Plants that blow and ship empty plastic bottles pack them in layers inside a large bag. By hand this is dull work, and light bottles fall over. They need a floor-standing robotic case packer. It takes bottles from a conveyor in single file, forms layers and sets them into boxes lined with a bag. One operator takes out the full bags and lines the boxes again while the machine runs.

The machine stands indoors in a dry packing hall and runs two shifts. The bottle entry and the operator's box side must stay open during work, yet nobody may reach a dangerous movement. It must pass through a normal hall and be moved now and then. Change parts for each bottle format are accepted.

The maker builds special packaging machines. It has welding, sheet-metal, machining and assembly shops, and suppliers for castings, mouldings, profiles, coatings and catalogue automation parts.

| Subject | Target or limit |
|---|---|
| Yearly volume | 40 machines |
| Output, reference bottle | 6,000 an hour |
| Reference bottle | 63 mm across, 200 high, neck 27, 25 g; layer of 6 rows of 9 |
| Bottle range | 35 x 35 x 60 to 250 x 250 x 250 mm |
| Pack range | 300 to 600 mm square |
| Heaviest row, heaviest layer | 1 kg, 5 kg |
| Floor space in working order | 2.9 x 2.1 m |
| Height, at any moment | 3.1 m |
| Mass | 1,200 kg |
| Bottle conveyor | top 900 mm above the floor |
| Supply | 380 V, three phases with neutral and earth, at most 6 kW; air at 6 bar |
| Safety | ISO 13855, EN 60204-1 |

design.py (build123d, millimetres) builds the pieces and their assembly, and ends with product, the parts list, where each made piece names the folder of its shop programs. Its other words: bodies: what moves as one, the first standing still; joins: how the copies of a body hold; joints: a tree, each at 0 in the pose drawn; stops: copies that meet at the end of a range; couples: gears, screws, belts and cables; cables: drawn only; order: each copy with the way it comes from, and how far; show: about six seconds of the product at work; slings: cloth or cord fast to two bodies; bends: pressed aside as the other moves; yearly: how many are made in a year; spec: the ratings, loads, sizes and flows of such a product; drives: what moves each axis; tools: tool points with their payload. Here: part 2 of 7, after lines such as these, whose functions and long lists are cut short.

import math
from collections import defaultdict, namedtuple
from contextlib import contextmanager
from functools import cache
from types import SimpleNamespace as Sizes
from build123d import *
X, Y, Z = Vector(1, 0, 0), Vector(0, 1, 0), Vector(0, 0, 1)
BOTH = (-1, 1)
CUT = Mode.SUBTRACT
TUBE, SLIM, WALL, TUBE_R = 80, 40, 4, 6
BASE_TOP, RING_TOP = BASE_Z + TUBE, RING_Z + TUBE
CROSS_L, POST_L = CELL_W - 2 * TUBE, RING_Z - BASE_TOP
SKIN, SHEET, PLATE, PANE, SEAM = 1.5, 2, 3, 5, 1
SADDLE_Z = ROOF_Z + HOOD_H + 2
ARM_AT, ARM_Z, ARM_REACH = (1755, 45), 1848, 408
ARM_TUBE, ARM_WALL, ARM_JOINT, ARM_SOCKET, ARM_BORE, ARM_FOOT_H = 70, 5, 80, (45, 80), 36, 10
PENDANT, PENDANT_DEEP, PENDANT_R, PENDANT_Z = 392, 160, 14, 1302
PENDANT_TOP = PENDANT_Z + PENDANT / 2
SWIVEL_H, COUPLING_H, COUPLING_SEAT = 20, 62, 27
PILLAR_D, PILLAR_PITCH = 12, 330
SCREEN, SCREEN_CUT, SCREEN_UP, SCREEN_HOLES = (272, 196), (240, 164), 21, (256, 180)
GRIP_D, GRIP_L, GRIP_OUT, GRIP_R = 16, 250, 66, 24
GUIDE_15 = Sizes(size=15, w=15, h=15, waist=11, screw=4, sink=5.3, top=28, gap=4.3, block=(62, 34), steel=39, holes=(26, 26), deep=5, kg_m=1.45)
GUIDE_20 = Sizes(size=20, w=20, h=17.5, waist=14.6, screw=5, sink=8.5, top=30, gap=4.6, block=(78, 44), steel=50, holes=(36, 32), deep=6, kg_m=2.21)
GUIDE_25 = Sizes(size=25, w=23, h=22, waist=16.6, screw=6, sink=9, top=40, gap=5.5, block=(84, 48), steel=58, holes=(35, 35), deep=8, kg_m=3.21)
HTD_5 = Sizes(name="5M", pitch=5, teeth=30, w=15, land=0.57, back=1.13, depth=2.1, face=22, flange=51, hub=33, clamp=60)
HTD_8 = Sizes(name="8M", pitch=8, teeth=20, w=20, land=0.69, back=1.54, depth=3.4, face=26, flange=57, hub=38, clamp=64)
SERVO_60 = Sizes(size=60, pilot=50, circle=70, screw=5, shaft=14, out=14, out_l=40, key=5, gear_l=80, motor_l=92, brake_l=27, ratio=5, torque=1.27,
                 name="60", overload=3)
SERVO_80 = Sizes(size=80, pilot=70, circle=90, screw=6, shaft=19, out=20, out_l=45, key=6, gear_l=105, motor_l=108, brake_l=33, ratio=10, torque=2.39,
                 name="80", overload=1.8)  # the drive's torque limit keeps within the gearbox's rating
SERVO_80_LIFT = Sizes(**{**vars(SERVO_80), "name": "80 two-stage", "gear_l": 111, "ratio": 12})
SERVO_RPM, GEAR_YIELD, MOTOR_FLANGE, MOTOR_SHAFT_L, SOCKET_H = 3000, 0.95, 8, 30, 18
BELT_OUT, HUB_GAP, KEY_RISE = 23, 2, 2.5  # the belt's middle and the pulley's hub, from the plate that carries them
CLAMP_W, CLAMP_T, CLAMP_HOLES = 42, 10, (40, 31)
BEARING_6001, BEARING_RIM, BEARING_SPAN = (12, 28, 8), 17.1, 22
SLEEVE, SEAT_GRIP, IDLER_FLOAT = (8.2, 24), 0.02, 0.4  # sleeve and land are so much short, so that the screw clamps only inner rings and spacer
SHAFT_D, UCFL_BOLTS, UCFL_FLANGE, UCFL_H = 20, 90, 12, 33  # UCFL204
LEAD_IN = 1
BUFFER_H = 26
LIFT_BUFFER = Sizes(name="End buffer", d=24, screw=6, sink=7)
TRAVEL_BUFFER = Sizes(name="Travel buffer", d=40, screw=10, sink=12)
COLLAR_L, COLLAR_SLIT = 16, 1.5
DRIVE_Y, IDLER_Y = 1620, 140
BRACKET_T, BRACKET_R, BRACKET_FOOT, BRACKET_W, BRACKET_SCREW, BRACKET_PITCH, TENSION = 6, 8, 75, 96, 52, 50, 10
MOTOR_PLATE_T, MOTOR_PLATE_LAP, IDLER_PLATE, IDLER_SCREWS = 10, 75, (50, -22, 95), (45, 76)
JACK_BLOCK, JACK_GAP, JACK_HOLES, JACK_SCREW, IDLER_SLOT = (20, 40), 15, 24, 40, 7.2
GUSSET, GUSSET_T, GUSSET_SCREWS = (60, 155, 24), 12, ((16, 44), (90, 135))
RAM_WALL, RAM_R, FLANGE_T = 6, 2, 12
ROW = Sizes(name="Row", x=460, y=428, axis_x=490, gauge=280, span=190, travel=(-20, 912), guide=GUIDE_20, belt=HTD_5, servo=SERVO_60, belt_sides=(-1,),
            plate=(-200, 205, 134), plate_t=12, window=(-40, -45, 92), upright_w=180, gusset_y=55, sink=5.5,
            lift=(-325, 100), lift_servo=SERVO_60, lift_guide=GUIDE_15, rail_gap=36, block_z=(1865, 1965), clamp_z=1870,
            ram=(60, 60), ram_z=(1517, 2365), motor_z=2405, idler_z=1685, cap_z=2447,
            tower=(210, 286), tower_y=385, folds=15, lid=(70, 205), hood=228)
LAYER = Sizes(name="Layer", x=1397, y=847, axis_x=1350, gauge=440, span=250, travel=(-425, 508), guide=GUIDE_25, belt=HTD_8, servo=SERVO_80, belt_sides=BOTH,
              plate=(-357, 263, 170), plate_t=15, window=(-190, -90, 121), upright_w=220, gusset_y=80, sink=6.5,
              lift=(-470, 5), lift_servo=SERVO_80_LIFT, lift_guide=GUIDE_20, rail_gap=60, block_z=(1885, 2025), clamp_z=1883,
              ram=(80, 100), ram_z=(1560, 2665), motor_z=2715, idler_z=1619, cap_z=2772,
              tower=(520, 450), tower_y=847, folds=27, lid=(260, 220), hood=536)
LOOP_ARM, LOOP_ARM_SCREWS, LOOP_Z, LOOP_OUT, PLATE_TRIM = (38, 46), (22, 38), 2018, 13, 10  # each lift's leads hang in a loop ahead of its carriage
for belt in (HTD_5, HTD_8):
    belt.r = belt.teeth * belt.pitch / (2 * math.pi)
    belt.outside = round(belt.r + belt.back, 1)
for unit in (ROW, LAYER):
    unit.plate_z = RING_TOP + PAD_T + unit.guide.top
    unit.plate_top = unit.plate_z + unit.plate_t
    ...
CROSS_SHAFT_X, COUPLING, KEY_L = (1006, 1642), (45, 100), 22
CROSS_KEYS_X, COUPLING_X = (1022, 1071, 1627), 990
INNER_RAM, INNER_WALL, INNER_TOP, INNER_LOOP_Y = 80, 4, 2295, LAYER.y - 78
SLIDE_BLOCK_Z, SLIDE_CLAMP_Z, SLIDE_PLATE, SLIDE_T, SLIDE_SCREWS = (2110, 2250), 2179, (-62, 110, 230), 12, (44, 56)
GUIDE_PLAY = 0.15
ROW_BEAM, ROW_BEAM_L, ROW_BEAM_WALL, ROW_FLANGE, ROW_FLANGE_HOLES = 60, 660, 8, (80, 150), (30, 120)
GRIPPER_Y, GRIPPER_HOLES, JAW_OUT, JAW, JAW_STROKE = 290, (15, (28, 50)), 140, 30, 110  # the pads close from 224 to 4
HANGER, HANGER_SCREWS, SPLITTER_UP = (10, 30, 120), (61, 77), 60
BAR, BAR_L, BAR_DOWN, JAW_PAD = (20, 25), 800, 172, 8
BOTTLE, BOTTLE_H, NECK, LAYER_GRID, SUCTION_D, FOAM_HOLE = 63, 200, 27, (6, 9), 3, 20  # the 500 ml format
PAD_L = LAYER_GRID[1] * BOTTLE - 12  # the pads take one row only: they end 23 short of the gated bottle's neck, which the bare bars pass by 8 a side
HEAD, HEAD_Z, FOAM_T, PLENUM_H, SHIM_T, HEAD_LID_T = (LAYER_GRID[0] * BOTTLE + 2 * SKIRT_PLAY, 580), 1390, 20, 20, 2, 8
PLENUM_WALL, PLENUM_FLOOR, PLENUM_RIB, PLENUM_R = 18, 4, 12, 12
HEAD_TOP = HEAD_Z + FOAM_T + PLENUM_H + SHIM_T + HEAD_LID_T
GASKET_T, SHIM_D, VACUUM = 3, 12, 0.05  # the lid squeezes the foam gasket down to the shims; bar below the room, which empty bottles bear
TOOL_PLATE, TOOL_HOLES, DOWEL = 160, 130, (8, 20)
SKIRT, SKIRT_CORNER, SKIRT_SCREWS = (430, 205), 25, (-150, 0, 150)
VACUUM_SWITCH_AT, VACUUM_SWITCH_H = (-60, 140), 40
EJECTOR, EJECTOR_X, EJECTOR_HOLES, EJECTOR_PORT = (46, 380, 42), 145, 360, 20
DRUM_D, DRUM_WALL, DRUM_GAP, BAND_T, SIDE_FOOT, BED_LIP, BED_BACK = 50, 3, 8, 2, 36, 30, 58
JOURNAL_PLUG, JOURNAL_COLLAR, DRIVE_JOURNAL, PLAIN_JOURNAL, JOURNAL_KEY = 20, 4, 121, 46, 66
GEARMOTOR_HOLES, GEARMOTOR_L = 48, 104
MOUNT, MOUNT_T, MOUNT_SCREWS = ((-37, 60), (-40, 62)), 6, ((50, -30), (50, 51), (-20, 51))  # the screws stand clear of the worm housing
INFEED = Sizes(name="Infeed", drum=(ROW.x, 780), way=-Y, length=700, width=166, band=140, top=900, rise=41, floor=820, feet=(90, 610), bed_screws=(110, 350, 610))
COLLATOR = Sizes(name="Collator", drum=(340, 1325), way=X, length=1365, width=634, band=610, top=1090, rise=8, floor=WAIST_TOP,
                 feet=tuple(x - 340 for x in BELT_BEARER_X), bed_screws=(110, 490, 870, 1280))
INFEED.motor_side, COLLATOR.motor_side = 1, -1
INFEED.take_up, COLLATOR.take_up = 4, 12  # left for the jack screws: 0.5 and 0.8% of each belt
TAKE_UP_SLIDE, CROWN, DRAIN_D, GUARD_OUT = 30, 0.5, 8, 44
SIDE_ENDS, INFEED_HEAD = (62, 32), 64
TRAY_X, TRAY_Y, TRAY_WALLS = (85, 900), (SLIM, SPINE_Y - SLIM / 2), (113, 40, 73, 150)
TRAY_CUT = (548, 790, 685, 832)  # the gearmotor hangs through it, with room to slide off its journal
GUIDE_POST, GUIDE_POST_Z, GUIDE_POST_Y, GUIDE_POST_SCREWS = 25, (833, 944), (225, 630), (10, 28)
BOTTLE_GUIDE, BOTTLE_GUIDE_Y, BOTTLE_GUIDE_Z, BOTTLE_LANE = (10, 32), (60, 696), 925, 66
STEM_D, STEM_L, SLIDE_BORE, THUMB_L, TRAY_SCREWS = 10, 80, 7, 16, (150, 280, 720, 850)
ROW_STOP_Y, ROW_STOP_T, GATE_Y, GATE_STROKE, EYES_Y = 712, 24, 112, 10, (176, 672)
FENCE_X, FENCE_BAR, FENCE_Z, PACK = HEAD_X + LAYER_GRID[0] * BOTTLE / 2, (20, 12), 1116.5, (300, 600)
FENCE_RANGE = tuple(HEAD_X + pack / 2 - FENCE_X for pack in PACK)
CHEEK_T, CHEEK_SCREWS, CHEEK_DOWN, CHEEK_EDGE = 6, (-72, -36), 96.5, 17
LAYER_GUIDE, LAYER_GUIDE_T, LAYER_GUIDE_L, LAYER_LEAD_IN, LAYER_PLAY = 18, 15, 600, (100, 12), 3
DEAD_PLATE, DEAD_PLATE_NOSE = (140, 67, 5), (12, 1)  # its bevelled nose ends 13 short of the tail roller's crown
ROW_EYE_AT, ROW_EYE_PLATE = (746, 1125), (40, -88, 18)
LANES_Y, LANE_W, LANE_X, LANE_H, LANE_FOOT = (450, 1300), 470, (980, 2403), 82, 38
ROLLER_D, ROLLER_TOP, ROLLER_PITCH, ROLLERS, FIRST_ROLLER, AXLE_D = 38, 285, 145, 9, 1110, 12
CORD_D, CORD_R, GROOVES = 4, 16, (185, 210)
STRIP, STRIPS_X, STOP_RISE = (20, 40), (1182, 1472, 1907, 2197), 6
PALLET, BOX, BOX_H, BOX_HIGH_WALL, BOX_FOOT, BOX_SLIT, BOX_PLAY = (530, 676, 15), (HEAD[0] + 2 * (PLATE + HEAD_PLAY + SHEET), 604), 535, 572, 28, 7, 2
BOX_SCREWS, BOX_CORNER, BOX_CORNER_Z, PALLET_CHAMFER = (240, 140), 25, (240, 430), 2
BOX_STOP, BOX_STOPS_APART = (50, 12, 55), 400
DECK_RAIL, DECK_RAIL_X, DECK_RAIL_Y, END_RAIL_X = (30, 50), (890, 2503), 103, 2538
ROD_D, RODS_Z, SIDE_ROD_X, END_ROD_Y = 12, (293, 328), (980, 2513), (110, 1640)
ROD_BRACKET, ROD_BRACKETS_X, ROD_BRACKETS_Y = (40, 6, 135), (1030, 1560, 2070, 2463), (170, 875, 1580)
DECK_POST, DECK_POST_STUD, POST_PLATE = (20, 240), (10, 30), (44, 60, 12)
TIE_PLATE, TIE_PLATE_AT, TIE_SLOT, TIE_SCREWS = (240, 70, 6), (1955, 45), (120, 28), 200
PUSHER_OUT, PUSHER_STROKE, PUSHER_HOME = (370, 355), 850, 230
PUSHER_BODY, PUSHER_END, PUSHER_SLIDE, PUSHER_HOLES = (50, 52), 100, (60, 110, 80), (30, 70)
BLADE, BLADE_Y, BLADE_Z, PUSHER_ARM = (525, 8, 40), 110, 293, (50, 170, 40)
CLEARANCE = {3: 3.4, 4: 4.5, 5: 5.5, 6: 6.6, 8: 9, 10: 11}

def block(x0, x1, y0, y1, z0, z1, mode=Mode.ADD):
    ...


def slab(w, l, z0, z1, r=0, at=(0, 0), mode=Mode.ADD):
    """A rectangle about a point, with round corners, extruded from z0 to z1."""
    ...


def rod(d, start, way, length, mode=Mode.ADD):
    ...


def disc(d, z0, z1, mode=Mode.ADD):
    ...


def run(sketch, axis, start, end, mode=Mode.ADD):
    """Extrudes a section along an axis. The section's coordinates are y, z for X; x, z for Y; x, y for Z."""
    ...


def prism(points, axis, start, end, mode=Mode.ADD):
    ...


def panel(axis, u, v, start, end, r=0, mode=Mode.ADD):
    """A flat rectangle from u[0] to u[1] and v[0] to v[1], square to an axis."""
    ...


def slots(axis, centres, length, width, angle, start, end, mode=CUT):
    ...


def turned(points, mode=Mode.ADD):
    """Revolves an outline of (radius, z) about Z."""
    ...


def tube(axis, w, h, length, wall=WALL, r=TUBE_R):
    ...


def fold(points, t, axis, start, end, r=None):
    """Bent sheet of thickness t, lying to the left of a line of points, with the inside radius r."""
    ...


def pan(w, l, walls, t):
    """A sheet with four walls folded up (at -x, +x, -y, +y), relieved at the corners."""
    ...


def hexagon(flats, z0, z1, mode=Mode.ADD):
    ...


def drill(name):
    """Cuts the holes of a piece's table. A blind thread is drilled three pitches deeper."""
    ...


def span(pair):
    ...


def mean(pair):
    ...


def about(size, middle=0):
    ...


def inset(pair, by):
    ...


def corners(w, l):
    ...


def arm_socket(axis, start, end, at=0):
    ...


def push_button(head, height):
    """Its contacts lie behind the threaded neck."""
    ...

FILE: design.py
@cache
def make_arm_foot():
    with BuildPart() as part:
        slab(88, 88, 0, ARM_FOOT_H, 8)
        disc(48, ARM_FOOT_H, ARM_FOOT_H + 18)
        disc(ARM_BORE, 0, ARM_FOOT_H + 18, CUT)
        drill("Arm foot")
    return part.part


@cache
def make_arm_knuckle():
    with BuildPart() as part:
        drop = RING_TOP + ARM_FOOT_H - ARM_Z
        slab(ARM_JOINT, ARM_JOINT, drop, 0, 10)
        panel("X", about(ARM_JOINT), about(ARM_JOINT), -ARM_JOINT / 2, ARM_SOCKET[1], 10)
        arm_socket("X", *ARM_SOCKET)
        block(-28, ARM_SOCKET[0], -28, 28, -28, 28, CUT)
        disc(ARM_BORE, drop, 0, CUT)
        disc(48.2, drop, drop + 18.2, CUT)
        drill("Arm knuckle")
    return part.part


@cache
def make_arm_elbow():
    with BuildPart() as part:
        a, b = ARM_JOINT / 2, ARM_SOCKET[1]
        prism([(-b, a), (-b, -a), (-a, -a), (-a, -b), (a, -b), (a, 5), (5, a)], "Y", -a, a)
        fillet([e for e in part.edges() if abs(e.center().Y) > a - 1 and min(e.center().X, e.center().Z) > 1 - b], 8)
        arm_socket("X", -b, -ARM_SOCKET[0])
        arm_socket("Z", -b, -ARM_SOCKET[0])
        prism([(-b, 28), (-b, -28), (-28, -28), (-28, -b), (28, -b), (28, 0), (0, 28)], "Y", -28, 28, CUT)
        drill("Arm elbow")
    return part.part


@cache
def make_arm_boom():
    with BuildPart() as part:
        tube("X", ARM_TUBE, ARM_TUBE, ARM_REACH - 2 * ARM_SOCKET[0], ARM_WALL)
        drill("Arm boom")
    return part.part


@cache
def make_arm_drop():
    with BuildPart() as part:
        tube("Z", ARM_TUBE, ARM_TUBE, ARM_Z - ARM_SOCKET[0] - PENDANT_TOP - SWIVEL_H - COUPLING_SEAT, ARM_WALL)
        drill("Arm drop")
    return part.part


@cache
def make_pendant_coupling():
    with BuildPart() as part:
        slab(ARM_JOINT, ARM_JOINT, 0, COUPLING_H, 10)
        arm_socket("Z", COUPLING_SEAT, COUPLING_H)
        disc(ARM_BORE, 0, COUPLING_SEAT, CUT)
        disc(48.2, 0, 18.2, CUT)
        drill("Pendant coupling")
    return part.part


@cache
def make_pendant_swivel():
    with BuildPart() as part:
        disc(96, 0, SWIVEL_H)
        disc(48, SWIVEL_H, SWIVEL_H + 18)
        disc(ARM_BORE, 0, SWIVEL_H + 18, CUT)
        drill("Pendant swivel")
    return part.part


@cache
def make_pendant_top():
    with BuildPart() as part:
        a = PENDANT / 2
        fold([(a, 0), (a, a), (-a, a), (-a, 0)], PLATE, "Y", *about(PENDANT_DEEP - 2 * PLATE), PENDANT_R - PLATE)
        drill("Pendant top")
    return part.part


@cache
def make_pendant_bottom():
    with BuildPart() as part:
        a = PENDANT / 2
        fold([(-a, 0), (-a, -a), (a, -a), (a, 0)], PLATE, "Y", *about(PENDANT_DEEP - 2 * PLATE), PENDANT_R - PLATE)
        drill("Pendant bottom")
    return part.part


@cache
def make_pendant_face():
    with BuildPart() as part:
        panel("Y", about(PENDANT), about(PENDANT), 0, PLATE, PENDANT_R)
        panel("Y", about(SCREEN_CUT[0]), about(SCREEN_CUT[1], SCREEN_UP), 0, PLATE, 1, CUT)
        drill("Pendant face")
    return part.part


@cache
def make_pendant_back():
    with BuildPart() as part:
        panel("Y", about(PENDANT), about(PENDANT), -PLATE, 0, PENDANT_R)
        drill("Pendant back")
    return part.part


@cache
def make_pendant_pillar():
    with BuildPart() as part:
        rod(PILLAR_D, (0, 0, 0), Y, PENDANT_DEEP - 2 * PLATE)
        drill("Pendant pillar")
    return part.part


@cache
def make_pendant_grip():
    with BuildPart() as part:
        with BuildLine() as path:
            FilletPolyline((0, -GRIP_L / 2), (GRIP_OUT, -GRIP_L / 2), (GRIP_OUT, GRIP_L / 2), (0, GRIP_L / 2), radius=GRIP_R)
        with BuildSketch(Plane(origin=(0, -GRIP_L / 2, 0), z_dir=X)):
            Circle(GRIP_D / 2)
        sweep(path=path.line)
        drill("Pendant grip")
    return part.part


@cache
def make_touch_screen():
    with BuildPart() as part:
        slab(*SCREEN, 0, 7, 4)
        slab(SCREEN[0] - 30, SCREEN[1] - 30, 6.5, 7, mode=CUT)
        slab(SCREEN_CUT[0] - 2, SCREEN_CUT[1] - 2, -40, 0, 2)
        slab(40, 16, -50, -40, at=(0, 50))
        drill("Touch screen")
    return part.part


@cache
def make_black_button():
    with BuildPart() as part:
        push_button(29, 12)
    return part.part


@cache
def make_green_button():
    with BuildPart() as part:
        push_button(29, 12)
    return part.part


@cache
def make_blue_button():
    with BuildPart() as part:
        push_button(29, 12)
    return part.part


@cache
def make_emergency_stop():
    with BuildPart() as part:
        push_button(40, 32)
    return part.part


@cache
def make_ring_nut():
    with BuildPart() as part:
        disc(29, -9, 0)
        disc(22, -9, 0, CUT)
    return part.part


# =============================== Guides and drives ===============================

def rail_section(guide, play=0):
    w, n, h = guide.w / 2 + play, guide.waist / 2 + play, guide.h
    side = [(w, 0), (w, 0.45 * h), (n, 0.58 * h), (n, 0.68 * h), (w, 0.8 * h), (w, h + play)]
    return side + [(-y, z) for y, z in side[::-1]]


def rail_block(guide):
    length, width = guide.block
    block(*about(guide.steel), *about(width), guide.gap, guide.top)
    block(*about(length), *about(width - 1), guide.gap, guide.top - 1.5)  # end caps with wipers
    prism(rail_section(guide, GUIDE_PLAY), "X", *about(length), CUT)


def servo_motor(servo, braked):
    """Flange face on z = 0, the case below it: stator, brake and encoder, with one keyed socket for all three."""
    s, length = servo.size, servo.motor_l + braked * servo.brake_l
    slab(s, s, 24 - length, 0, 4)
    for at in corners(s, s):
        slab(0.38 * s, 0.38 * s, -length, -MOTOR_FLANGE, 3, at, CUT)  # room for the screws
    disc(s - 6, -length, 24 - length)
    disc(servo.pilot - 0.04, 0, 3)
    rod(22, (0, 2 - s / 2, 40 - length), -Y, SOCKET_H + 2)
    disc(servo.shaft + 0.1, 10 - length, 3, CUT)
    disc(s / 2 + 1, 29 - servo.motor_l, -13, CUT)


def servo_rotor(servo):
    disc(servo.shaft, 12 - servo.motor_l, MOTOR_SHAFT_L)
    chamfer(part_edges_at(MOTOR_SHAFT_L), 0.5)
    disc(servo.size / 2, 30 - servo.motor_l, -14)


def part_edges_at(z):
    return edges().filter_by(GeomType.CIRCLE).filter_by_position(Axis.Z, z - 0.01, z + 0.01)


def gearbox(servo):
    """Output face on z = 0, the motor's face at -gear_l."""
    s, end = servo.size, -servo.gear_l
    slab(s, s, -18, 0, 4)
    disc(s - 1, end, 0)
    slab(s, s, end, end + 28, 4)
    disc(servo.pilot - 0.04, 0, 3)
    chamfer(part_edges_at(3), LEAD_IN)
    disc(servo.pilot, end, end + 4, CUT)
    disc(servo.out + 0.1, -12, 3, CUT)
    disc(0.6 * s + 0.2, end, -11.9, CUT)


def gear_output(servo):
    """Planet carrier and output shaft, with its DIN 6885 key."""
    disc(servo.out, -12, servo.out_l)
    chamfer(part_edges_at(servo.out_l), 0.5)
    disc(0.6 * servo.size, -servo.gear_l / 2, -12)
    block(0, servo.out / 2 + KEY_RISE, *about(servo.key), 9, servo.out_l - 3)


def gear_input(servo):
    """Sun wheel and its clamping hub."""
    disc(0.6 * servo.size, 5 - servo.gear_l, -servo.gear_l / 2 - 0.2)
    disc(servo.shaft, -servo.gear_l, MOTOR_SHAFT_L + 1 - servo.gear_l, CUT)
    back = 5 + COLLAR_L - servo.gear_l
    block(0, servo.size, *about(COLLAR_SLIT), -servo.gear_l, back, CUT)
    block(0, servo.size, *about(servo.size), back, back + COLLAR_SLIT, CUT)


def keyed_bore(d, key, z0, z1):
    disc(d, z0, z1, CUT)
    block(0, d / 2 + KEY_RISE + 0.3, *about(key), z0, z1, CUT)


def tooth_form(belt, play=0.0):
    """A tooth's corners: along the belt from its middle, and depth below the land."""
    root, tip = 0.3 * belt.pitch + play, 0.16 * belt.pitch + play
    return [(-root, 0), (-tip, belt.depth + play), (tip, belt.depth + play), (root, 0)]  # round flanks drawn straight


def toothed_wheel(belt):
    low, high = about(belt.face, BELT_OUT)
    polar = [(math.pi / 2 + ((k + 0.5) * belt.pitch + u) / belt.r, belt.r - belt.land - depth) for k in range(belt.teeth) for u, depth in tooth_form(belt, 0.15)]
    prism([(r * math.cos(a), r * math.sin(a)) for a, r in polar], "Z", low, high)
    disc(belt.flange, low, low + 1.5)
    disc(belt.flange, high - 1.5, high)


def drive_pulley(belt, servo):
    toothed_wheel(belt)
    disc(belt.hub, HUB_GAP, BELT_OUT)
    keyed_bore(servo.out, servo.key, 0, 2 * BELT_OUT)


def idler_pulley(belt):
    toothed_wheel(belt)
    low, high = about(BEARING_SPAN - 2 * BEARING_6001[2], BELT_OUT)
    land = low, high - IDLER_FLOAT
    disc(BEARING_6001[1] - 3, *land, CUT)
    disc(BEARING_6001[1] - SEAT_GRIP, 0, land[0], CUT)
    disc(BEARING_6001[1] - SEAT_GRIP, land[1], 2 * BELT_OUT, CUT)


def timing_belt(belt, centres):
    """A loop round a pulley at the origin and another at x = centres."""
    half = centres + math.pi * belt.r

    def point(s, r):
        side, s = (1, s) if s < half else (-1, s - half)
        turn = max(s - centres, 0) / belt.r
        return centres / 2 + side * (min(s, centres) - centres / 2 + r * math.sin(turn)), side * r * math.cos(turn)

    inside = [point((k + 0.5) * belt.pitch + u, belt.r - belt.land - depth + 0.02) for k in range(round(2 * half / belt.pitch)) for u, depth in tooth_form(belt)]
    with BuildSketch() as back:
        with Locations((centres / 2, 0)):
            SlotCenterToCenter(centres, 2 * belt.outside)
    add(Solid.extrude(Face(back.wire(), [Wire.make_polygon(inside)]), Z * belt.w).moved(Pos(Z=BELT_OUT - belt.w / 2)), clean=False)


def belt_clamp(belt):
    """Its cheeks stand on z = 0, where the belt's back lies."""
    land = belt.outside - belt.r + belt.land
    slab(belt.clamp, CLAMP_W, 0, CLAMP_T + 2, 2)
    teeth = [((k + 0.5) * belt.pitch + u - belt.clamp / 2, land + depth) for k in range(belt.clamp // belt.pitch) for u, depth in tooth_form(belt, 0.05)]
    prism([(-belt.clamp / 2, 0), (-belt.clamp / 2, land), *teeth, (belt.clamp / 2, land), (belt.clamp / 2, 0)], "Y", *about(belt.w + 1), CUT)


def drive_bracket(unit, above, slotted=False):
    """An angle that stands on a beam's edge, its outer face at x = 0."""
    fold([(0, unit.pulley_up + above), (0, 0), (BRACKET_FOOT, 0)], BRACKET_T, "Y", *about(BRACKET_W), BRACKET_R)
    if slotted:
        slots("Z", [(BRACKET_SCREW, y) for y in about(BRACKET_PITCH)], CLEARANCE[8] + TENSION, CLEARANCE[8], 90, 0, BRACKET_T)


def carriage(unit):
    """About the ram's axis, with a window for the ram and its belt."""
    panel("Z", unit.plate[:2], (PLATE_TRIM - unit.plate[2], unit.plate[2]), 0, unit.plate_t, 10)
    panel("Z", (unit.window[0], unit.face), unit.window[1:], 0, unit.plate_t, 9, CUT)


def motor_plate(unit):
    """About the gearbox's axis; x runs down the ram."""
    panel("Z", (unit.motor_z - unit.cap_z, unit.motor_z - unit.ram_z[1] + MOTOR_PLATE_LAP), about(unit.servo.size + 6), -MOTOR_PLATE_T, 0, 2)
    disc(unit.servo.pilot, -MOTOR_PLATE_T, 0, CUT)


@cache
def make_row_travel_rail():
    with BuildPart() as part:
        prism(rail_section(GUIDE_20), "X", *about(ROW.rail_l))
        drill("Row travel rail")
    return part.part


@cache
def make_layer_travel_rail():
    with BuildPart() as part:
        prism(rail_section(GUIDE_25), "X", *about(LAYER.rail_l))
        drill("Layer travel rail")
    return part.part


@cache
def make_row_lift_rail():
    with BuildPart() as part:
        prism(rail_section(GUIDE_15), "X", *about(ROW.lift_rail_l))
        drill("Row lift rail")
    return part.part


@cache
def make_layer_lift_rail():
    with BuildPart() as part:
        prism(rail_section(GUIDE_20), "X", *about(LAYER.lift_rail_l))
        drill("Layer lift rail")
    return part.part


@cache
def make_rail_block_15():
    with BuildPart() as part:
        rail_block(GUIDE_15)
        drill("Rail block 15")
    return part.part


@cache
def make_rail_block_20():
    with BuildPart() as part:
        rail_block(GUIDE_20)
        drill("Rail block 20")
    return part.part


@cache
def make_rail_block_25():
    with BuildPart() as part:
        rail_block(GUIDE_25)
        drill("Rail block 25")
    return part.part


@cache
def make_end_buffer():
    with BuildPart() as part:
        disc(LIFT_BUFFER.d, 0, BUFFER_H)
        drill("End buffer")
    return part.part


@cache
def make_travel_buffer():
    with BuildPart() as part:
        disc(TRAVEL_BUFFER.d, 0, BUFFER_H)
        drill("Travel buffer")
    return part.part


@cache
def make_row_travel_motor():
    with BuildPart() as part:
        servo_motor(SERVO_60, False)
        drill("Row travel motor")
    return part.part


@cache
def make_row_travel_rotor():
    with BuildPart() as part:
        servo_rotor(SERVO_60)
    return part.part


@cache
def make_row_lift_motor():
    with BuildPart() as part:
        servo_motor(SERVO_60, True)
        drill("Row lift motor")
    return part.part


@cache
def make_row_lift_rotor():
    with BuildPart() as part:
        servo_rotor(SERVO_60)
    return part.part


@cache
def make_layer_travel_motor():
    with BuildPart() as part:
        servo_motor(SERVO_80, False)
        drill("Layer travel motor")
    return part.part


@cache
def make_layer_travel_rotor():
    with BuildPart() as part:
        servo_rotor(SERVO_80)
    return part.part


@cache
def make_layer_lift_motor():
    with BuildPart() as part:
        servo_motor(SERVO_80, True)
        drill("Layer lift motor")
    return part.part


@cache
def make_layer_lift_rotor():
    with BuildPart() as part:
        servo_rotor(SERVO_80)
    return part.part


@cache
def make_gearbox_60():
    with BuildPart() as part:
        gearbox(SERVO_60)
        drill("Gearbox 60")
    return part.part


@cache
def make_gearbox_output_60():
    with BuildPart() as part:
        gear_output(SERVO_60)
    return part.part


@cache
def make_gearbox_input_60():
    with BuildPart() as part:
        gear_input(SERVO_60)
        drill("Gearbox input 60")
    return part.part


@cache
def make_gearbox_80():
    with BuildPart() as part:
        gearbox(SERVO_80)
        drill("Gearbox 80")
    return part.part


@cache
def make_gearbox_output_80():
    with BuildPart() as part:
        gear_output(SERVO_80)
    return part.part


@cache
def make_gearbox_input_80():
    with BuildPart() as part:
        gear_input(SERVO_80)
        drill("Gearbox input 80")
    return part.part


@cache
def make_gearbox_80_two_stage():
    with BuildPart() as part:
        gearbox(SERVO_80_LIFT)
        drill("Gearbox 80 two-stage")
    return part.part


@cache
def make_gearbox_output_80_two_stage():
    with BuildPart() as part:
        gear_output(SERVO_80_LIFT)
    return part.part


@cache
def make_gearbox_input_80_two_stage():
    with BuildPart() as part:
        gear_input(SERVO_80_LIFT)
        drill("Gearbox input 80 two-stage")
    return part.part


@cache
def make_drive_pulley_5m():
    with BuildPart() as part:
        drive_pulley(HTD_5, SERVO_60)
        drill("Drive pulley 5M")
    return part.part


@cache
def make_drive_pulley_8m():
    with BuildPart() as part:
        drive_pulley(HTD_8, SERVO_80)
        drill("Drive pulley 8M")
    return part.part


@cache
def make_idler_pulley_5m():
    with BuildPart() as part:
        idler_pulley(HTD_5)
    return part.part


@cache
def make_idler_pulley_8m():
    with BuildPart() as part:
        idler_pulley(HTD_8)
    return part.part


@cache
def make_bearing_inner_ring():
    with BuildPart() as part:
        disc(BEARING_RIM, 0, BEARING_6001[2])
        disc(BEARING_6001[0], 0, BEARING_6001[2], CUT)
    return part.part


@cache
def make_bearing_outer_ring():
    with BuildPart() as part:
        disc(BEARING_6001[1], 0, BEARING_6001[2])
        disc(BEARING_RIM + 0.6, 0, BEARING_6001[2], CUT)
    return part.part


@cache
def make_washer_m6():
    with BuildPart() as part:
        disc(12, 0, 1.6)
        disc(6.4, 0, 1.6, CUT)
    return part.part


@cache
def make_washer_m8():
    with BuildPart() as part:
        disc(16, 0, 1.6)
        disc(8.4, 0, 1.6, CUT)
    return part.part


@cache
def make_idler_sleeve():
    with BuildPart() as part:
        low, high = about(BEARING_SPAN, BELT_OUT)
        seat, end = BEARING_6001[0] / 2, high - IDLER_FLOAT
        bore, foot, shoulder = SLEEVE[0] / 2, SLEEVE[1] / 2, BEARING_RIM / 2 - 0.3
        turned([(bore, 0), (foot, 0), (foot, low - 5), (shoulder, low - 5), (shoulder, low), (seat, low), (seat, end - 0.5), (seat - 0.5, end), (bore, end)])
    return part.part


@cache
def make_idler_spacer():
    with BuildPart() as part:
        disc(BEARING_RIM - 0.6, 0, BEARING_SPAN - 2 * BEARING_6001[2])
        disc(BEARING_6001[0] + 0.2, 0, BEARING_SPAN, CUT)
    return part.part


@cache
def make_row_travel_belt():
    with BuildPart() as part:
        timing_belt(HTD_5, DRIVE_Y - IDLER_Y)
    return part.part


@cache
def make_row_lift_belt():
    with BuildPart() as part:
        timing_belt(HTD_5, ROW.motor_z - ROW.idler_z)
    return part.part


@cache
def make_layer_travel_belt():
    with BuildPart() as part:
        timing_belt(HTD_8, DRIVE_Y - IDLER_Y)
    return part.part


@cache
def make_layer_lift_belt():
    with BuildPart() as part:
        timing_belt(HTD_8, LAYER.motor_z - LAYER.idler_z)
    return part.part


@cache
def make_belt_clamp_5m():
    with BuildPart() as part:
        belt_clamp(HTD_5)
        drill("Belt clamp 5M")
    return part.part


@cache
def make_belt_clamp_8m():
    with BuildPart() as part:
        belt_clamp(HTD_8)
        drill("Belt clamp 8M")
    return part.part


@cache
def make_row_belt_anchor():
    with BuildPart() as part:
        slab(HTD_5.clamp, CLAMP_W, 0, ROW.face - HTD_5.outside, 2)
        drill("Row belt anchor")
    return part.part


@cache
def make_layer_belt_anchor():
    with BuildPart() as part:
        slab(HTD_8.clamp, CLAMP_W, 0, LAYER.face - HTD_8.outside, 2)
        drill("Layer belt anchor")
    return part.part


@cache
def make_row_gearbox_bracket():
    with BuildPart() as part:
        drive_bracket(ROW, 40)
        rod(SERVO_60.pilot + 0.3, (0, 0, ROW.pulley_up), X, BRACKET_T, CUT)
        drill("Row gearbox bracket")
    return part.part


@cache
def make_layer_gearbox_bracket():
    with BuildPart() as part:
        drive_bracket(LAYER, 48)
        rod(SERVO_80.pilot + 0.3, (0, 0, LAYER.pulley_up), X, BRACKET_T, CUT)
        drill("Layer gearbox bracket")
    return part.part


@cache
def make_shaft_bracket():
    with BuildPart() as part:
        drive_bracket(LAYER, 62)
        rod(SHAFT_D + 8, (0, 0, LAYER.pulley_up), X, BRACKET_T, CUT)
        drill("Shaft bracket")
    return part.part


@cache
def make_row_idler_bracket():
    with BuildPart() as part:
        drive_bracket(ROW, 22, slotted=True)
        drill("Row idler bracket")
    return part.part


@cache
def make_layer_idler_bracket():
    with BuildPart() as part:
        drive_bracket(LAYER, 22, slotted=True)
        drill("Layer idler bracket")
    return part.part


@cache
def make_cross_shaft():
    with BuildPart() as part:
        disc(SHAFT_D, 0, span(CROSS_SHAFT_X))
        chamfer(part.edges().filter_by(GeomType.CIRCLE), LEAD_IN)
        slots("X", [(0, x - CROSS_SHAFT_X[0]) for x in CROSS_KEYS_X], KEY_L, SERVO_80.key, 90, SHAFT_D / 2 + KEY_RISE - SERVO_80.key, SHAFT_D)  # DIN 6885 keyways
    return part.part


@cache
def make_key():
    with BuildPart() as part:
        slots("Z", [(0, 0)], KEY_L, SERVO_80.key, 0, -SERVO_80.key, 0, Mode.ADD)
    return part.part


@cache
def make_shaft_coupling():
    with BuildPart() as part:
        disc(COUPLING[0], *about(COUPLING[1]))
        turned([(19, -15), (23, -15), (23, 15), (19, 15)], CUT)
        keyed_bore(SHAFT_D, SERVO_80.key, *about(COUPLING[1]))
        drill("Shaft coupling")
    return part.part


@cache
def make_flange_bearing():
    with BuildPart() as part:
        with BuildSketch():
            Circle(30)
            with Locations(*[(x, 0) for x in about(UCFL_BOLTS)]):
                Circle(11.5)
            Polygon((-49, -10), (-12, -27), (12, -27), (49, -10), (49, 10), (12, 27), (-12, 27), (-49, 10), align=None)
        extrude(amount=UCFL_FLANGE)
        disc(58, 0, 23)
        disc(28.3, 0, 23, CUT)
        drill("Flange bearing")
    return part.part


@cache
def make_flange_bearing_ring():
    with BuildPart() as part:
        disc(28.2, 2, UCFL_H)
        disc(SHAFT_D, 0, UCFL_H, CUT)
        drill("Flange bearing ring")
    return part.part


@cache
def make_row_carriage():
    with BuildPart() as part:
        carriage(ROW)
        drill("Row carriage")
    return part.part


@cache
def make_layer_carriage():
    with BuildPart() as part:
        carriage(LAYER)
        drill("Layer carriage")
    return part.part


@cache
def make_row_upright():
    with BuildPart() as part:
        panel("Z", about(ROW.upright_w), (0, SADDLE_Z - ROW.plate_top), 0, ROW.plate_t, 2)
        drill("Row upright")
    return part.part


@cache
def make_layer_upright():
    with BuildPart() as part:
        panel("Z", about(LAYER.upright_w), (0, SADDLE_Z - LAYER.plate_top), 0, LAYER.plate_t, 2)
        drill("Layer upright")
    return part.part


@cache
def make_gusset():
    with BuildPart() as part:
        prism([(0, 0), (GUSSET[0], 0), (GUSSET[0], 25), (GUSSET[2], GUSSET[1]), (0, GUSSET[1])], "Z", *about(GUSSET_T))
        drill("Gusset")
    return part.part


@cache
def make_row_ram():
    with BuildPart() as part:
        tube("Z", *ROW.ram, span(ROW.ram_z), RAM_WALL, RAM_R)
        drill("Row ram")
    return part.part


@cache
def make_layer_ram():
    with BuildPart() as part:
        tube("Z", *LAYER.ram, span(LAYER.ram_z), RAM_WALL, RAM_R)
        drill("Layer ram")
    return part.part


@cache
def make_inner_ram():
    with BuildPart() as part:
        tube("Z", INNER_RAM, INNER_RAM, INNER_TOP - HEAD_TOP - FLANGE_T, INNER_WALL, RAM_R)
        drill("Inner ram")
    return part.part


@cache
def make_slide_plate():
    with BuildPart() as part:
        panel("Z", SLIDE_PLATE[:2], about(SLIDE_PLATE[2]), 0, SLIDE_T, 6)
        drill("Slide plate")
    return part.part


@cache
def make_row_motor_plate():
    with BuildPart() as part:
        motor_plate(ROW)
        drill("Row motor plate")
    return part.part


@cache
def make_layer_motor_plate():
    with BuildPart() as part:
        motor_plate(LAYER)
        drill("Layer motor plate")
    return part.part


@cache
def make_idler_plate():
    with BuildPart() as part:
        panel("Z", IDLER_PLATE[1:], about(IDLER_PLATE[0]), -MOTOR_PLATE_T, 0, 5)
        slots("Z", [(x, 0) for x in IDLER_SCREWS], IDLER_SLOT + TENSION, IDLER_SLOT, 0, -MOTOR_PLATE_T, 0)
        drill("Idler plate")
    return part.part


@cache
def make_tension_block():
    with BuildPart() as part:
        block(0, JACK_BLOCK[0], *about(JACK_BLOCK[1]), -MOTOR_PLATE_T, 0)
        drill("Tension block")
    return part.part


# =============================== Heads ===============================

def suction_points():
    return [((i - (LAYER_GRID[0] - 1) / 2) * BOTTLE, (j - (LAYER_GRID[1] - 1) / 2) * BOTTLE) for i in range(LAYER_GRID[0]) for j in range(LAYER_GRID[1])]


def plenum_pockets():
    """Three chambers between two ribs; the air passes over the ribs, inside the gasket."""
    across, rib, end = inset(about(HEAD[0]), PLENUM_WALL), 1.5 * BOTTLE, HEAD[1] / 2 - PLENUM_WALL
    return [(across, along) for along in ((-end, -rib - PLENUM_RIB / 2), about(2 * rib - PLENUM_RIB), (rib + PLENUM_RIB / 2, end))]


@cache
def make_row_flange():
    with BuildPart() as part:
        slab(*ROW_FLANGE, 0, FLANGE_T, 6)
        drill("Row flange")
    return part.part


@cache
def make_row_beam():
    with BuildPart() as part:
        panel("Y", about(ROW_BEAM), (0, ROW_BEAM), *about(ROW_BEAM_L))
        panel("Y", about(ROW_BEAM - 2 * ROW_BEAM_WALL), inset((0, ROW_BEAM), ROW_BEAM_WALL), *about(ROW_BEAM_L), mode=CUT)
        for x, z in corners(ROW_BEAM, ROW_BEAM / 2):
            panel("Y", about(8, x), about(8, z + ROW_BEAM / 2), *about(ROW_BEAM_L), mode=CUT)
        drill("Row beam")
    return part.part


@cache
def make_gripper_body():
    with BuildPart() as part:
        block(*about(2 * JAW_OUT + 16), -17, 17, -8, 0)
        block(*about(ROW_BEAM), 0, 60, -8, 0)
        panel("Y", about(130), (-105, -45), -42, -17, 5)  # the two pistons' barrel
        block(*about(ROW_BEAM), -40, -17, -46, 0)
        for side in BOTH:
            block(side * JAW_OUT, side * (JAW_OUT + 8), -17, 17, -50, 0)
        for z in (-21, -39):
            rod(10, (-JAW_OUT, 0, z), X, 2 * JAW_OUT)
        drill("Gripper body")
    return part.part


@cache
def make_gripper_jaw():
    with BuildPart() as part:
        block(-JAW, 0, *about(JAW), -86, -10)
        for z in (-21, -39):
            rod(10.1, (-JAW, 0, z), X, JAW, CUT)
        drill("Gripper jaw")
    return part.part


@cache
def make_jaw_hanger():
    with BuildPart() as part:
        block(0, HANGER[0], *about(HANGER[1]), 0, HANGER[2])
        drill("Jaw hanger")
    return part.part


@cache
def make_clamp_bar():
    with BuildPart() as part:
        block(-BAR[0], 0, *about(BAR_L), 0, BAR[1])
        drill("Clamp bar")
    return part.part


@cache
def make_clamp_pad():
    with BuildPart() as part:
        slab(PAD_L, BAR[1], 0, JAW_PAD, 2)
    return part.part


@cache
def make_air_splitter():
    with BuildPart() as part:
        block(-26, 26, -24, 0, -30, 30)
        drill("Air splitter")
    return part.part


@cache
def make_tool_plate():
    with BuildPart() as part:
        slab(TOOL_PLATE, TOOL_PLATE, 0, FLANGE_T, 10)
        drill("Tool plate")
    return part.part


@cache
def make_dowel():
    with BuildPart() as part:
        disc(DOWEL[0], 0, DOWEL[1])
        chamfer(part.edges().filter_by(GeomType.CIRCLE), 0.5)
    return part.part


@cache
def make_head_lid():
    with BuildPart() as part:
        slab(*HEAD, 0, HEAD_LID_T, PLENUM_R)
        drill("Head lid")
    return part.part


@cache
def make_lid_shim():
    with BuildPart() as part:
        disc(SHIM_D, 0, SHIM_T)
        disc(6.1, 0, SHIM_T, CUT)
    return part.part


@cache
def make_vacuum_relief_valve():
    with BuildPart() as part:
        disc(16, -HEAD_LID_T, 0)
        hexagon(22, 0, 10)
        turned([(0, 10), (10, 10), (10, 34), (7, 34), (7, 44), (0, 44)])
    return part.part


@cache
def make_vacuum_switch():
    with BuildPart() as part:
        disc(10, -HEAD_LID_T, 0)
        hexagon(17, 0, 8)
        disc(16, 8, VACUUM_SWITCH_H)
    return part.part


@cache
def make_head_gasket():
    with BuildPart() as part:
        slab(*HEAD, 0, GASKET_T, PLENUM_R)
        slab(HEAD[0] - 2 * PLENUM_WALL, HEAD[1] - 2 * PLENUM_WALL, 0, GASKET_T, PLENUM_R, mode=CUT)
        drill("Head gasket")
    return part.part


@cache
def make_plenum():
    with BuildPart() as part:
        slab(*HEAD, 0, PLENUM_H, PLENUM_R)
        for across, along in plenum_pockets():
            panel("Z", across, along, PLENUM_FLOOR, PLENUM_H, PLENUM_R, CUT)
        drill("Plenum")
    return part.part


@cache
def make_suction_foam():
    with BuildPart() as part:
        slab(*HEAD, 0, FOAM_T, PLENUM_R)
        with Locations(*suction_points()):
            Cylinder(FOAM_HOLE / 2, 2 * FOAM_T, mode=CUT)
    return part.part


@cache
def make_head_skirt():
    with BuildPart() as part:
        panel("X", about(SKIRT[0]), (-SKIRT[1], 0), 0, PLATE)
        chamfer(part.edges().filter_by(Axis.X), SKIRT_CORNER)
        drill("Head skirt")
    return part.part


@cache
def make_vacuum_ejector():
    with BuildPart() as part:
        slab(EJECTOR[0], EJECTOR[1], 0, 6, 4)
        panel("Y", about(EJECTOR[0]), (0, EJECTOR[2]), -60, 160, 4)
        rod(36, (0, -60, 23), -Y, 105)
        disc(EJECTOR_PORT, 0, 20, CUT)
        drill("Vacuum ejector")
    return part.part


# =============================== Belts ===============================
# Each belt's pieces lie about the axis of its drum; x runs to the tail roller.

def drum_height(conveyor):
    return conveyor.top - BAND_T - DRUM_D / 2

def conveyor_side(conveyor, side):
    y, floor = side * (conveyor.width / 2 + PLATE), conveyor.floor - drum_height(conveyor)
    outline = [(y, DRUM_D / 2 + BAND_T + conveyor.rise), (y, floor), (y - side * SIDE_FOOT, floor)]
    fold(outline[::-side], PLATE, "X", -SIDE_ENDS[0], conveyor.length + SIDE_ENDS[1])
    rod(SHAFT_D + 8, (0, y, 0), Y * -side, PLATE, CUT)
    if conveyor is INFEED:  # along the lane it ends under the belt's top, so that wide bottles overhang it
        panel("Y", (INFEED_HEAD, 2 * conveyor.length), (DRUM_D / 2 + BAND_T / 2, 2 * DRUM_D), *about(2 * PLATE, y), 3, CUT)
    take_up = conveyor.length - TENSION / 2, conveyor.length + conveyor.take_up
    slots("Y", [(mean(take_up), 0)], CLEARANCE[8] + span(take_up), CLEARANCE[8], 0, *about(2 * PLATE, y))


def conveyor_bed(conveyor):
    a, top = conveyor.width / 2, DRUM_D / 2
    fold([(a, top - BED_LIP), (a, top), (-a, top), (-a, top - BED_LIP)], SHEET, "X", BED_BACK, conveyor.length - BED_BACK)


def conveyor_band(conveyor):
    with BuildSketch() as loop:
        with Locations((conveyor.length / 2, 0)):
            SlotCenterToCenter(conveyor.length, DRUM_D + 2 * BAND_T)
            SlotCenterToCenter(conveyor.length, DRUM_D, mode=CUT)
    run(loop.sketch, "Y", *about(conveyor.band))


def drum_tube(conveyor):
    ends = about(conveyor.width - 2 * (DRUM_GAP + JOURNAL_COLLAR))
    disc(DRUM_D, *ends)
    disc(DRUM_D - 2 * DRUM_WALL, *ends, CUT)


def journal(length):
    """The plug goes into the drum's tube; z = 0 is the drum's end."""
    plug, r, back = DRUM_D / 2 - DRUM_WALL - 0.1, SHAFT_D / 2, -JOURNAL_COLLAR - JOURNAL_PLUG
    turned([(0, back), (plug - 1, back), (plug, back + 1), (plug, -JOURNAL_COLLAR), (DRUM_D / 2, -JOURNAL_COLLAR), (DRUM_D / 2, 0), (r, 0), (r, length - 1), (r - 1, length), (0, length)])


def roller_shell(d, length, grooves=()):
    """A tube with a bearing cap in each end."""
    disc(d, *about(length))
    chamfer(edges().filter_by(GeomType.CIRCLE), 1.5)
    disc(d - 3, 20 - length / 2, min(grooves, default=length / 2) - 20, CUT)
    disc(AXLE_D + 0.1, *about(length), CUT)
    for z in grooves:
        floor = CORD_R - CORD_D / 2
        turned([(floor, z - 1.5), (d / 2, z - 4), (d / 2, z + 4), (floor, z + 1.5)], CUT)


def tail_roller(conveyor):
    """Its outer quarters taper, and so keep the belt in the middle."""
    length, r = conveyor.width - 2 * DRUM_GAP, DRUM_D / 2
    roller_shell(DRUM_D, length)
    for end in about(length):
        turned([(r, end / 2), (r + 1, end / 2), (r + 1, end), (r - CROWN, end)], CUT)


def roller_axle(length, shell):
    disc(AXLE_D, *about(length))
    for side in BOTH:
        rod(AXLE_D + 5, (0, 0, side * length / 2), Z * -side, (length - shell) / 2 - 0.2)


@cache
def make_infeed_tray():
    with BuildPart() as part:
        pan(span(TRAY_X), span(TRAY_Y), TRAY_WALLS, PLATE)
        panel("Z", [x - mean(TRAY_X) for x in TRAY_CUT[:2]], [y - mean(TRAY_Y) for y in TRAY_CUT[2:]], 0, PLATE, 8, CUT)
        drill("Infeed tray")
    return part.part


@cache
def make_infeed_drive_side():
    with BuildPart() as part:
        conveyor_side(INFEED, INFEED.motor_side)
        drill("Infeed drive side")
    return part.part


@cache
def make_infeed_bearing_side():
    with BuildPart() as part:
        conveyor_side(INFEED, -INFEED.motor_side)
        drill("Infeed bearing side")
    return part.part


@cache
def make_collator_drive_side():
    with BuildPart() as part:
        conveyor_side(COLLATOR, COLLATOR.motor_side)
        drill("Collator drive side")
    return part.part


@cache
def make_collator_bearing_side():
    with BuildPart() as part:
        conveyor_side(COLLATOR, -COLLATOR.motor_side)
        drill("Collator bearing side")
    return part.part


@cache
def make_infeed_bed():
    with BuildPart() as part:
        conveyor_bed(INFEED)
        drill("Infeed bed")
    return part.part


@cache
def make_collator_bed():
    with BuildPart() as part:
        conveyor_bed(COLLATOR)
        drill("Collator bed")
    return part.part


@cache
def make_collator_end_guard():
    with BuildPart() as part:
        a = COLLATOR.width / 2 + PLATE + SHEET
        fold([(-60, -a), (GUARD_OUT, -a), (GUARD_OUT, a), (-60, a)], SHEET, "Z", COLLATOR.floor - drum_height(COLLATOR) + 6, DRUM_D / 2 + BAND_T)
        for side in BOTH:
            panel("Y", (-80, TAKE_UP_SLIDE / 2 + COLLATOR.take_up + 1), (-24, DRUM_D), *about(2 * SHEET, side * a), 8, CUT)  # clears the take-up
        drill("Collator end guard")
    return part.part


@cache
def make_infeed_belt():
    with BuildPart() as part:
        conveyor_band(INFEED)
    return part.part


@cache
def make_collator_belt():
    with BuildPart() as part:
        conveyor_band(COLLATOR)
    return part.part


@cache
def make_infeed_drum():
    with BuildPart() as part:
        drum_tube(INFEED)
        drill("Infeed drum")
    return part.part


@cache
def make_collator_drum():
    with BuildPart() as part:
        drum_tube(COLLATOR)
        drill("Collator drum")
    return part.part


@cache
def make_drive_journal():
    with BuildPart() as part:
        journal(DRIVE_JOURNAL)
        slots("X", [(0, JOURNAL_KEY)], KEY_L, SERVO_80.key, 90, SHAFT_D / 2 + KEY_RISE - SERVO_80.key, SHAFT_D)  # DIN 6885 keyway
    return part.part


@cache
def make_plain_journal():
    with BuildPart() as part:
        journal(PLAIN_JOURNAL)
    return part.part


@cache
def make_infeed_tail_roller():
    with BuildPart() as part:
        tail_roller(INFEED)
    return part.part


@cache
def make_infeed_tail_axle():
    with BuildPart() as part:
        roller_axle(INFEED.width, INFEED.width - 2 * DRUM_GAP)
        drill("Infeed tail axle")
    return part.part


@cache
def make_collator_tail_roller():
    with BuildPart() as part:
        tail_roller(COLLATOR)
    return part.part


@cache
def make_collator_tail_axle():
    with BuildPart() as part:
        roller_axle(COLLATOR.width, COLLATOR.width - 2 * DRUM_GAP)
        drill("Collator tail axle")
    return part.part


@cache
def make_take_up_slide():
    with BuildPart() as part:
        slab(TAKE_UP_SLIDE, TAKE_UP_SLIDE, -MOTOR_PLATE_T, 0)
        drill("Take-up slide")
    return part.part


@cache
def make_gearmotor_mount():
    with BuildPart() as part:
        panel("Z", *MOUNT, 0, MOUNT_T, 6)
        disc(SHAFT_D + 16, 0, MOUNT_T, CUT)
        drill("Gearmotor mount")
    return part.part


@cache
def make_gearmotor():
    with BuildPart() as part:
        slab(68, 68, 0, 14, 8)
        disc(56, 0, 30)
        panel("Z", (-58, 38), (-45, 40), 26, 90, 10)
        rod(70, (-30, -44, 58), -Y, 20)
        rod(96, (-30, -62, 58), -Y, 160)
        with Locations(Plane(origin=(-30, -140, 58), z_dir=Y)):
            with PolarLocations(0, 6, angular_range=180):
                Box(106, 3, 130)  # cooling ribs
        rod(106, (-30, -215, 58), -Y, 55)
        block(10, 45, -160, -95, 28, 88)  # terminal box
        disc(32.1, 0, 90, CUT)
        drill("Gearmotor")
    return part.part


@cache
def make_gearmotor_hollow_shaft():
    with BuildPart() as part:
        disc(32, 2, GEARMOTOR_L)
        keyed_bore(SHAFT_D, SERVO_80.key, 0, GEARMOTOR_L)
        drill("Gearmotor hollow shaft")
    return part.part


@cache
def make_guide_post():
    with BuildPart() as part:
        slab(GUIDE_POST, GUIDE_POST, 0, span(GUIDE_POST_Z))
        drill("Guide post")
    return part.part


@cache
def make_guide_stem():
    with BuildPart() as part:
        rod(STEM_D, (0, 0, 0), X, STEM_L)
        drill("Guide stem")
    return part.part


@cache
def make_post_slide():
    with BuildPart() as part:
        rod(STEM_D, (0, 0, 0), X, STEM_L)
        rod(SLIDE_BORE, (0, 0, 0), X, STEM_L, CUT)
    return part.part


@cache
def make_thumb_screw():
    with BuildPart() as part:
        disc(5, -THUMB_L, 0)
        turned([(0, 0), (5, 0), (5, 7), (10, 7), (10, 11), (0, 11)])
    return part.part


@cache
def make_guide_knob():
    with BuildPart() as part:
        turned([(0, 0), (7, 0), (6, 20), (12.5, 24), (12.5, 29), (9, 32), (0, 32)])
        drill("Guide knob")
    return part.part


@cache
def make_gate_side_guide():
    with BuildPart() as part:
        block(-BOTTLE_GUIDE[0], 0, 0, span(BOTTLE_GUIDE_Y), *about(BOTTLE_GUIDE[1]))
        drill("Gate side guide")
    return part.part


@cache
def make_eye_side_guide():
    with BuildPart() as part:
        block(0, BOTTLE_GUIDE[0], 0, span(BOTTLE_GUIDE_Y), *about(BOTTLE_GUIDE[1]))
        drill("Eye side guide")
    return part.part


@cache
def make_row_stop():
    with BuildPart() as part:
        block(*about(INFEED.width), 0, ROW_STOP_T, *about(BOTTLE_GUIDE[1]))
        drill("Row stop")
    return part.part


@cache
def make_fence_bar():
    with BuildPart() as part:
        block(0, FENCE_BAR[0], *about(COLLATOR.width + 2 * PLATE), *about(FENCE_BAR[1]))
        drill("Fence bar")
    return part.part


@cache
def make_fence_cheek():
    with BuildPart() as part:
        slot = CHEEK_SCREWS[0] - FENCE_RANGE[1], CHEEK_SCREWS[1] - FENCE_RANGE[0]
        back, (low, high), top = slot[0] - CHEEK_EDGE, about(2 * CHEEK_EDGE, -CHEEK_DOWN), CLEARANCE[8] + FENCE_BAR[1]
        prism([(back, low), (FENCE_BAR[0], low), (FENCE_BAR[0], top), (0, top), (CHEEK_SCREWS[0], high), (back, high)], "Y", *about(CHEEK_T))
        fillet(part.edges().filter_by(Axis.Y), 4)
        slots("Y", [(mean(slot), -CHEEK_DOWN)], span(slot) + 6, CLEARANCE[6], 0, *about(CHEEK_T))
        drill("Fence cheek")
    return part.part


@cache
def make_layer_guide():
    with BuildPart() as part:
        nose, (lead, flare) = -LAYER_GUIDE_L, LAYER_LEAD_IN
        prism([(0, 0), (0, LAYER_GUIDE), (nose, LAYER_GUIDE), (nose, flare), (nose + lead, 0)], "Z", *about(LAYER_GUIDE_T))
        drill("Layer guide")
    return part.part


@cache
def make_dead_plate():
    with BuildPart() as part:
        (w, l, t), (bevel, tip) = DEAD_PLATE, DEAD_PLATE_NOSE
        prism([(0, 0), (l - bevel, 0), (l, t - tip), (l, t), (0, t)], "X", *about(w))
        drill("Dead plate")
    return part.part


@cache
def make_gate_cylinder():
    with BuildPart() as part:
        slab(29, 29, -35, 0, 3)
        disc(6.1, -25, 0, CUT)
        drill("Gate cylinder")
    return part.part


@cache
def make_gate_plunger():
    with BuildPart() as part:
        disc(6, -24.9, 3)
        disc(14, 3, 9)
    return part.part


@cache
def make_photo_eye():
    with BuildPart() as part:
        slab(20, 32, -12, 0, 2)
        disc(8, 0, 4)
        disc(8, -22, -12)
        drill("Photo eye")
    return part.part


@cache
def make_row_eye_plate():
    with BuildPart() as part:
        panel("Z", ROW_EYE_PLATE[1:], about(ROW_EYE_PLATE[0]), 0, PLATE, 4)
        drill("Row eye plate")
    return part.part


# =============================== Deck and boxes ===============================

def box_wall(width, height):
    """Its inner face is x = 0; the foot points outward."""
    fold([(0, height), (0, 0), (BOX_FOOT, 0)], SHEET, "Y", *about(width - 2 * BOX_SLIT))


def lane_channel():
    fold([(0, LANE_H), (0, 0), (LANE_FOOT, 0)], PLATE, "X", *about(span(LANE_X)))


@cache
def make_lane_rear_channel():
    with BuildPart() as part:
        lane_channel()
        drill("Lane rear channel")
    return part.part


@cache
def make_lane_front_channel():
    with BuildPart() as part:
        lane_channel()
        mirror(about=Plane.XZ, mode=Mode.REPLACE)
        drill("Lane front channel")
    return part.part


@cache
def make_roller():
    with BuildPart() as part:
        roller_shell(ROLLER_D, LANE_W - 10, GROOVES)
    return part.part


@cache
def make_roller_axle():
    with BuildPart() as part:
        roller_axle(LANE_W, LANE_W - 10)
        drill("Roller axle")
    return part.part


@cache
def make_motor_roller():
    with BuildPart() as part:
        roller_shell(ROLLER_D, LANE_W - 10, GROOVES)
    return part.part


@cache
def make_motor_roller_stator():
    with BuildPart() as part:
        roller_axle(LANE_W, LANE_W - 10)
        disc(ROLLER_D - 6, -60, 160)
        drill("Motor roller stator")
    return part.part


@cache
def make_round_belt():
    with BuildPart() as part:
        with BuildSketch(mode=Mode.PRIVATE) as loop:
            SlotCenterToCenter(ROLLER_PITCH, 2 * CORD_R)
        with BuildSketch(Plane(origin=(0, CORD_R, 0), z_dir=X)):
            Circle(CORD_D / 2)
        sweep(path=loop.wire())
    return part.part


@cache
def make_slide_strip():
    with BuildPart() as part:
        block(*about(STRIP[0]), *about(span(LANES_Y) - LANE_W - 2 * PLATE), -STRIP[1], 0)
        drill("Slide strip")
    return part.part


@cache
def make_pallet_stop():
    with BuildPart() as part:
        block(*about(STRIP[0]), *about(LANE_W), -STRIP[1], 0)
        drill("Pallet stop")
    return part.part


@cache
def make_front_deck_rail():
    with BuildPart() as part:
        tube("X", *DECK_RAIL, span(DECK_RAIL_X), WALL, RAM_R)
        drill("Front deck rail")
    return part.part


@cache
def make_rear_deck_rail():
    with BuildPart() as part:
        tube("X", *DECK_RAIL, span(DECK_RAIL_X), WALL, RAM_R)
        drill("Rear deck rail")
    return part.part


@cache
def make_end_deck_rail():
    with BuildPart() as part:
        tube("Y", *DECK_RAIL, CROSS_L, WALL, RAM_R)
        drill("End deck rail")
    return part.part


@cache
def make_rod_bracket():
    with BuildPart() as part:
        panel("Y", about(ROD_BRACKET[0]), (0, ROD_BRACKET[2]), -ROD_BRACKET[1], 0, 8)
        drill("Rod bracket")
    return part.part


@cache
def make_front_guide_rod():
    with BuildPart() as part:
        rod(ROD_D, (0, 0, 0), X, span(SIDE_ROD_X))
        drill("Front guide rod")
    return part.part


@cache
def make_rear_guide_rod():
    with BuildPart() as part:
        rod(ROD_D, (0, 0, 0), X, span(SIDE_ROD_X))
        drill("Rear guide rod")
    return part.part


@cache
def make_box_stop():
    with BuildPart() as part:
        block(*about(BOX_STOP[0]), 0, BOX_STOP[1], *about(BOX_STOP[2]))
        drill("Box stop")
    return part.part


@cache
def make_end_guide_rod():
    with BuildPart() as part:
        rod(ROD_D, (0, 0, 0), Y, span(END_ROD_Y))
        drill("End guide rod")
    return part.part


@cache
def make_deck_post():
    with BuildPart() as part:
        disc(DECK_POST[0], 0, DECK_POST[1])
        drill("Deck post")
    return part.part


@cache
def make_post_stud():
    with BuildPart() as part:
        disc(DECK_POST_STUD[0], -DECK_POST_STUD[1], 0)
    return part.part


@cache
def make_tie_plate():
    with BuildPart() as part:
        slab(*TIE_PLATE[:2], 0, TIE_PLATE[2], 6)
        slots("Z", [(0, 0)], *TIE_SLOT, 0, 0, TIE_PLATE[2])
        drill("Tie plate")
    return part.part


@cache
def make_pusher_cylinder():
    with BuildPart() as part:
        w, h = PUSHER_BODY
        panel("Y", about(w), (0, h), 20 - PUSHER_END, PUSHER_STROKE + PUSHER_END - 20, 3)
        block(*about(w), -PUSHER_END, PUSHER_STROKE + PUSHER_END, 0, 8)
        for side in BOTH:
            block(side * (w / 2 - 4), side * w / 2, -PUSHER_SLIDE[1] / 2, PUSHER_STROKE + PUSHER_SLIDE[1] / 2, 32, 40, CUT)  # guide tracks
        drill("Pusher cylinder")
    return part.part


@cache
def make_pusher_slide():
    with BuildPart() as part:
        w, h = PUSHER_BODY
        slab(*PUSHER_SLIDE[:2], 32.1, PUSHER_SLIDE[2], 3)
        block(*about(w + 0.2), *about(PUSHER_SLIDE[1]), 39.9, h + 0.1, CUT)
        block(*about(w - 7.8), *about(PUSHER_SLIDE[1]), 0, h, CUT)
        drill("Pusher slide")
    return part.part


@cache
def make_pusher_arm():
    with BuildPart() as part:
        block(*about(PUSHER_ARM[0]), 0, PUSHER_ARM[1], 0, PUSHER_ARM[2])
        drill("Pusher arm")
    return part.part


@cache
def make_pusher_bar():
    with BuildPart() as part:
        block(PUSHER_ARM[0] / 2 - BLADE[0], PUSHER_ARM[0] / 2, -BLADE[1], 0, 0, BLADE[2])
        drill("Pusher bar")
    return part.part


@cache
def make_pallet():
    with BuildPart() as part:
        slab(*PALLET[:2], 0, PALLET[2], 10)
        chamfer(part.faces().sort_by(Axis.Z)[0].edges(), PALLET_CHAMFER)  # rides up on to strips and rollers
        drill("Pallet")
    return part.part


@cache
def make_box_high_wall():
    with BuildPart() as part:
        box_wall(BOX[1], BOX_HIGH_WALL)
        drill("Box high wall")
    return part.part


@cache
def make_box_side_wall():
    with BuildPart() as part:
        box_wall(BOX[1], BOX_H)
        drill("Box side wall")
    return part.part


@cache
def make_box_end_wall():
    with BuildPart() as part:
        box_wall(BOX[0], BOX_H)
        drill("Box end wall")
    return part.part


@cache
def make_box_corner():
    with BuildPart() as part:
        fold([(0, -BOX_CORNER), (0, 0), (-BOX_CORNER, 0)], SHEET, "Z", *BOX_CORNER_Z)
    return part.part


# =============================== Controls ===============================

def drive_case(w, deep, h):
    """A book-shaped drive, its back on y = 0: heat sink, lugs, display and plugs."""
    block(*about(w), 0, deep, *about(h))
    block(*about(w), 0, 4, *about(h + 28))
    for k in range(5):
        block(w / 2 - 12, w / 2, 10 + 12 * k, 17 + 12 * k, *about(h), CUT)
    block(*about(w - 14), deep - 1, deep, h / 2 - 30, h / 2 - 12, CUT)
    for z in (-55, -15, 20):
        block(-8, 8, deep, deep + 10, z - 14, z + 14)
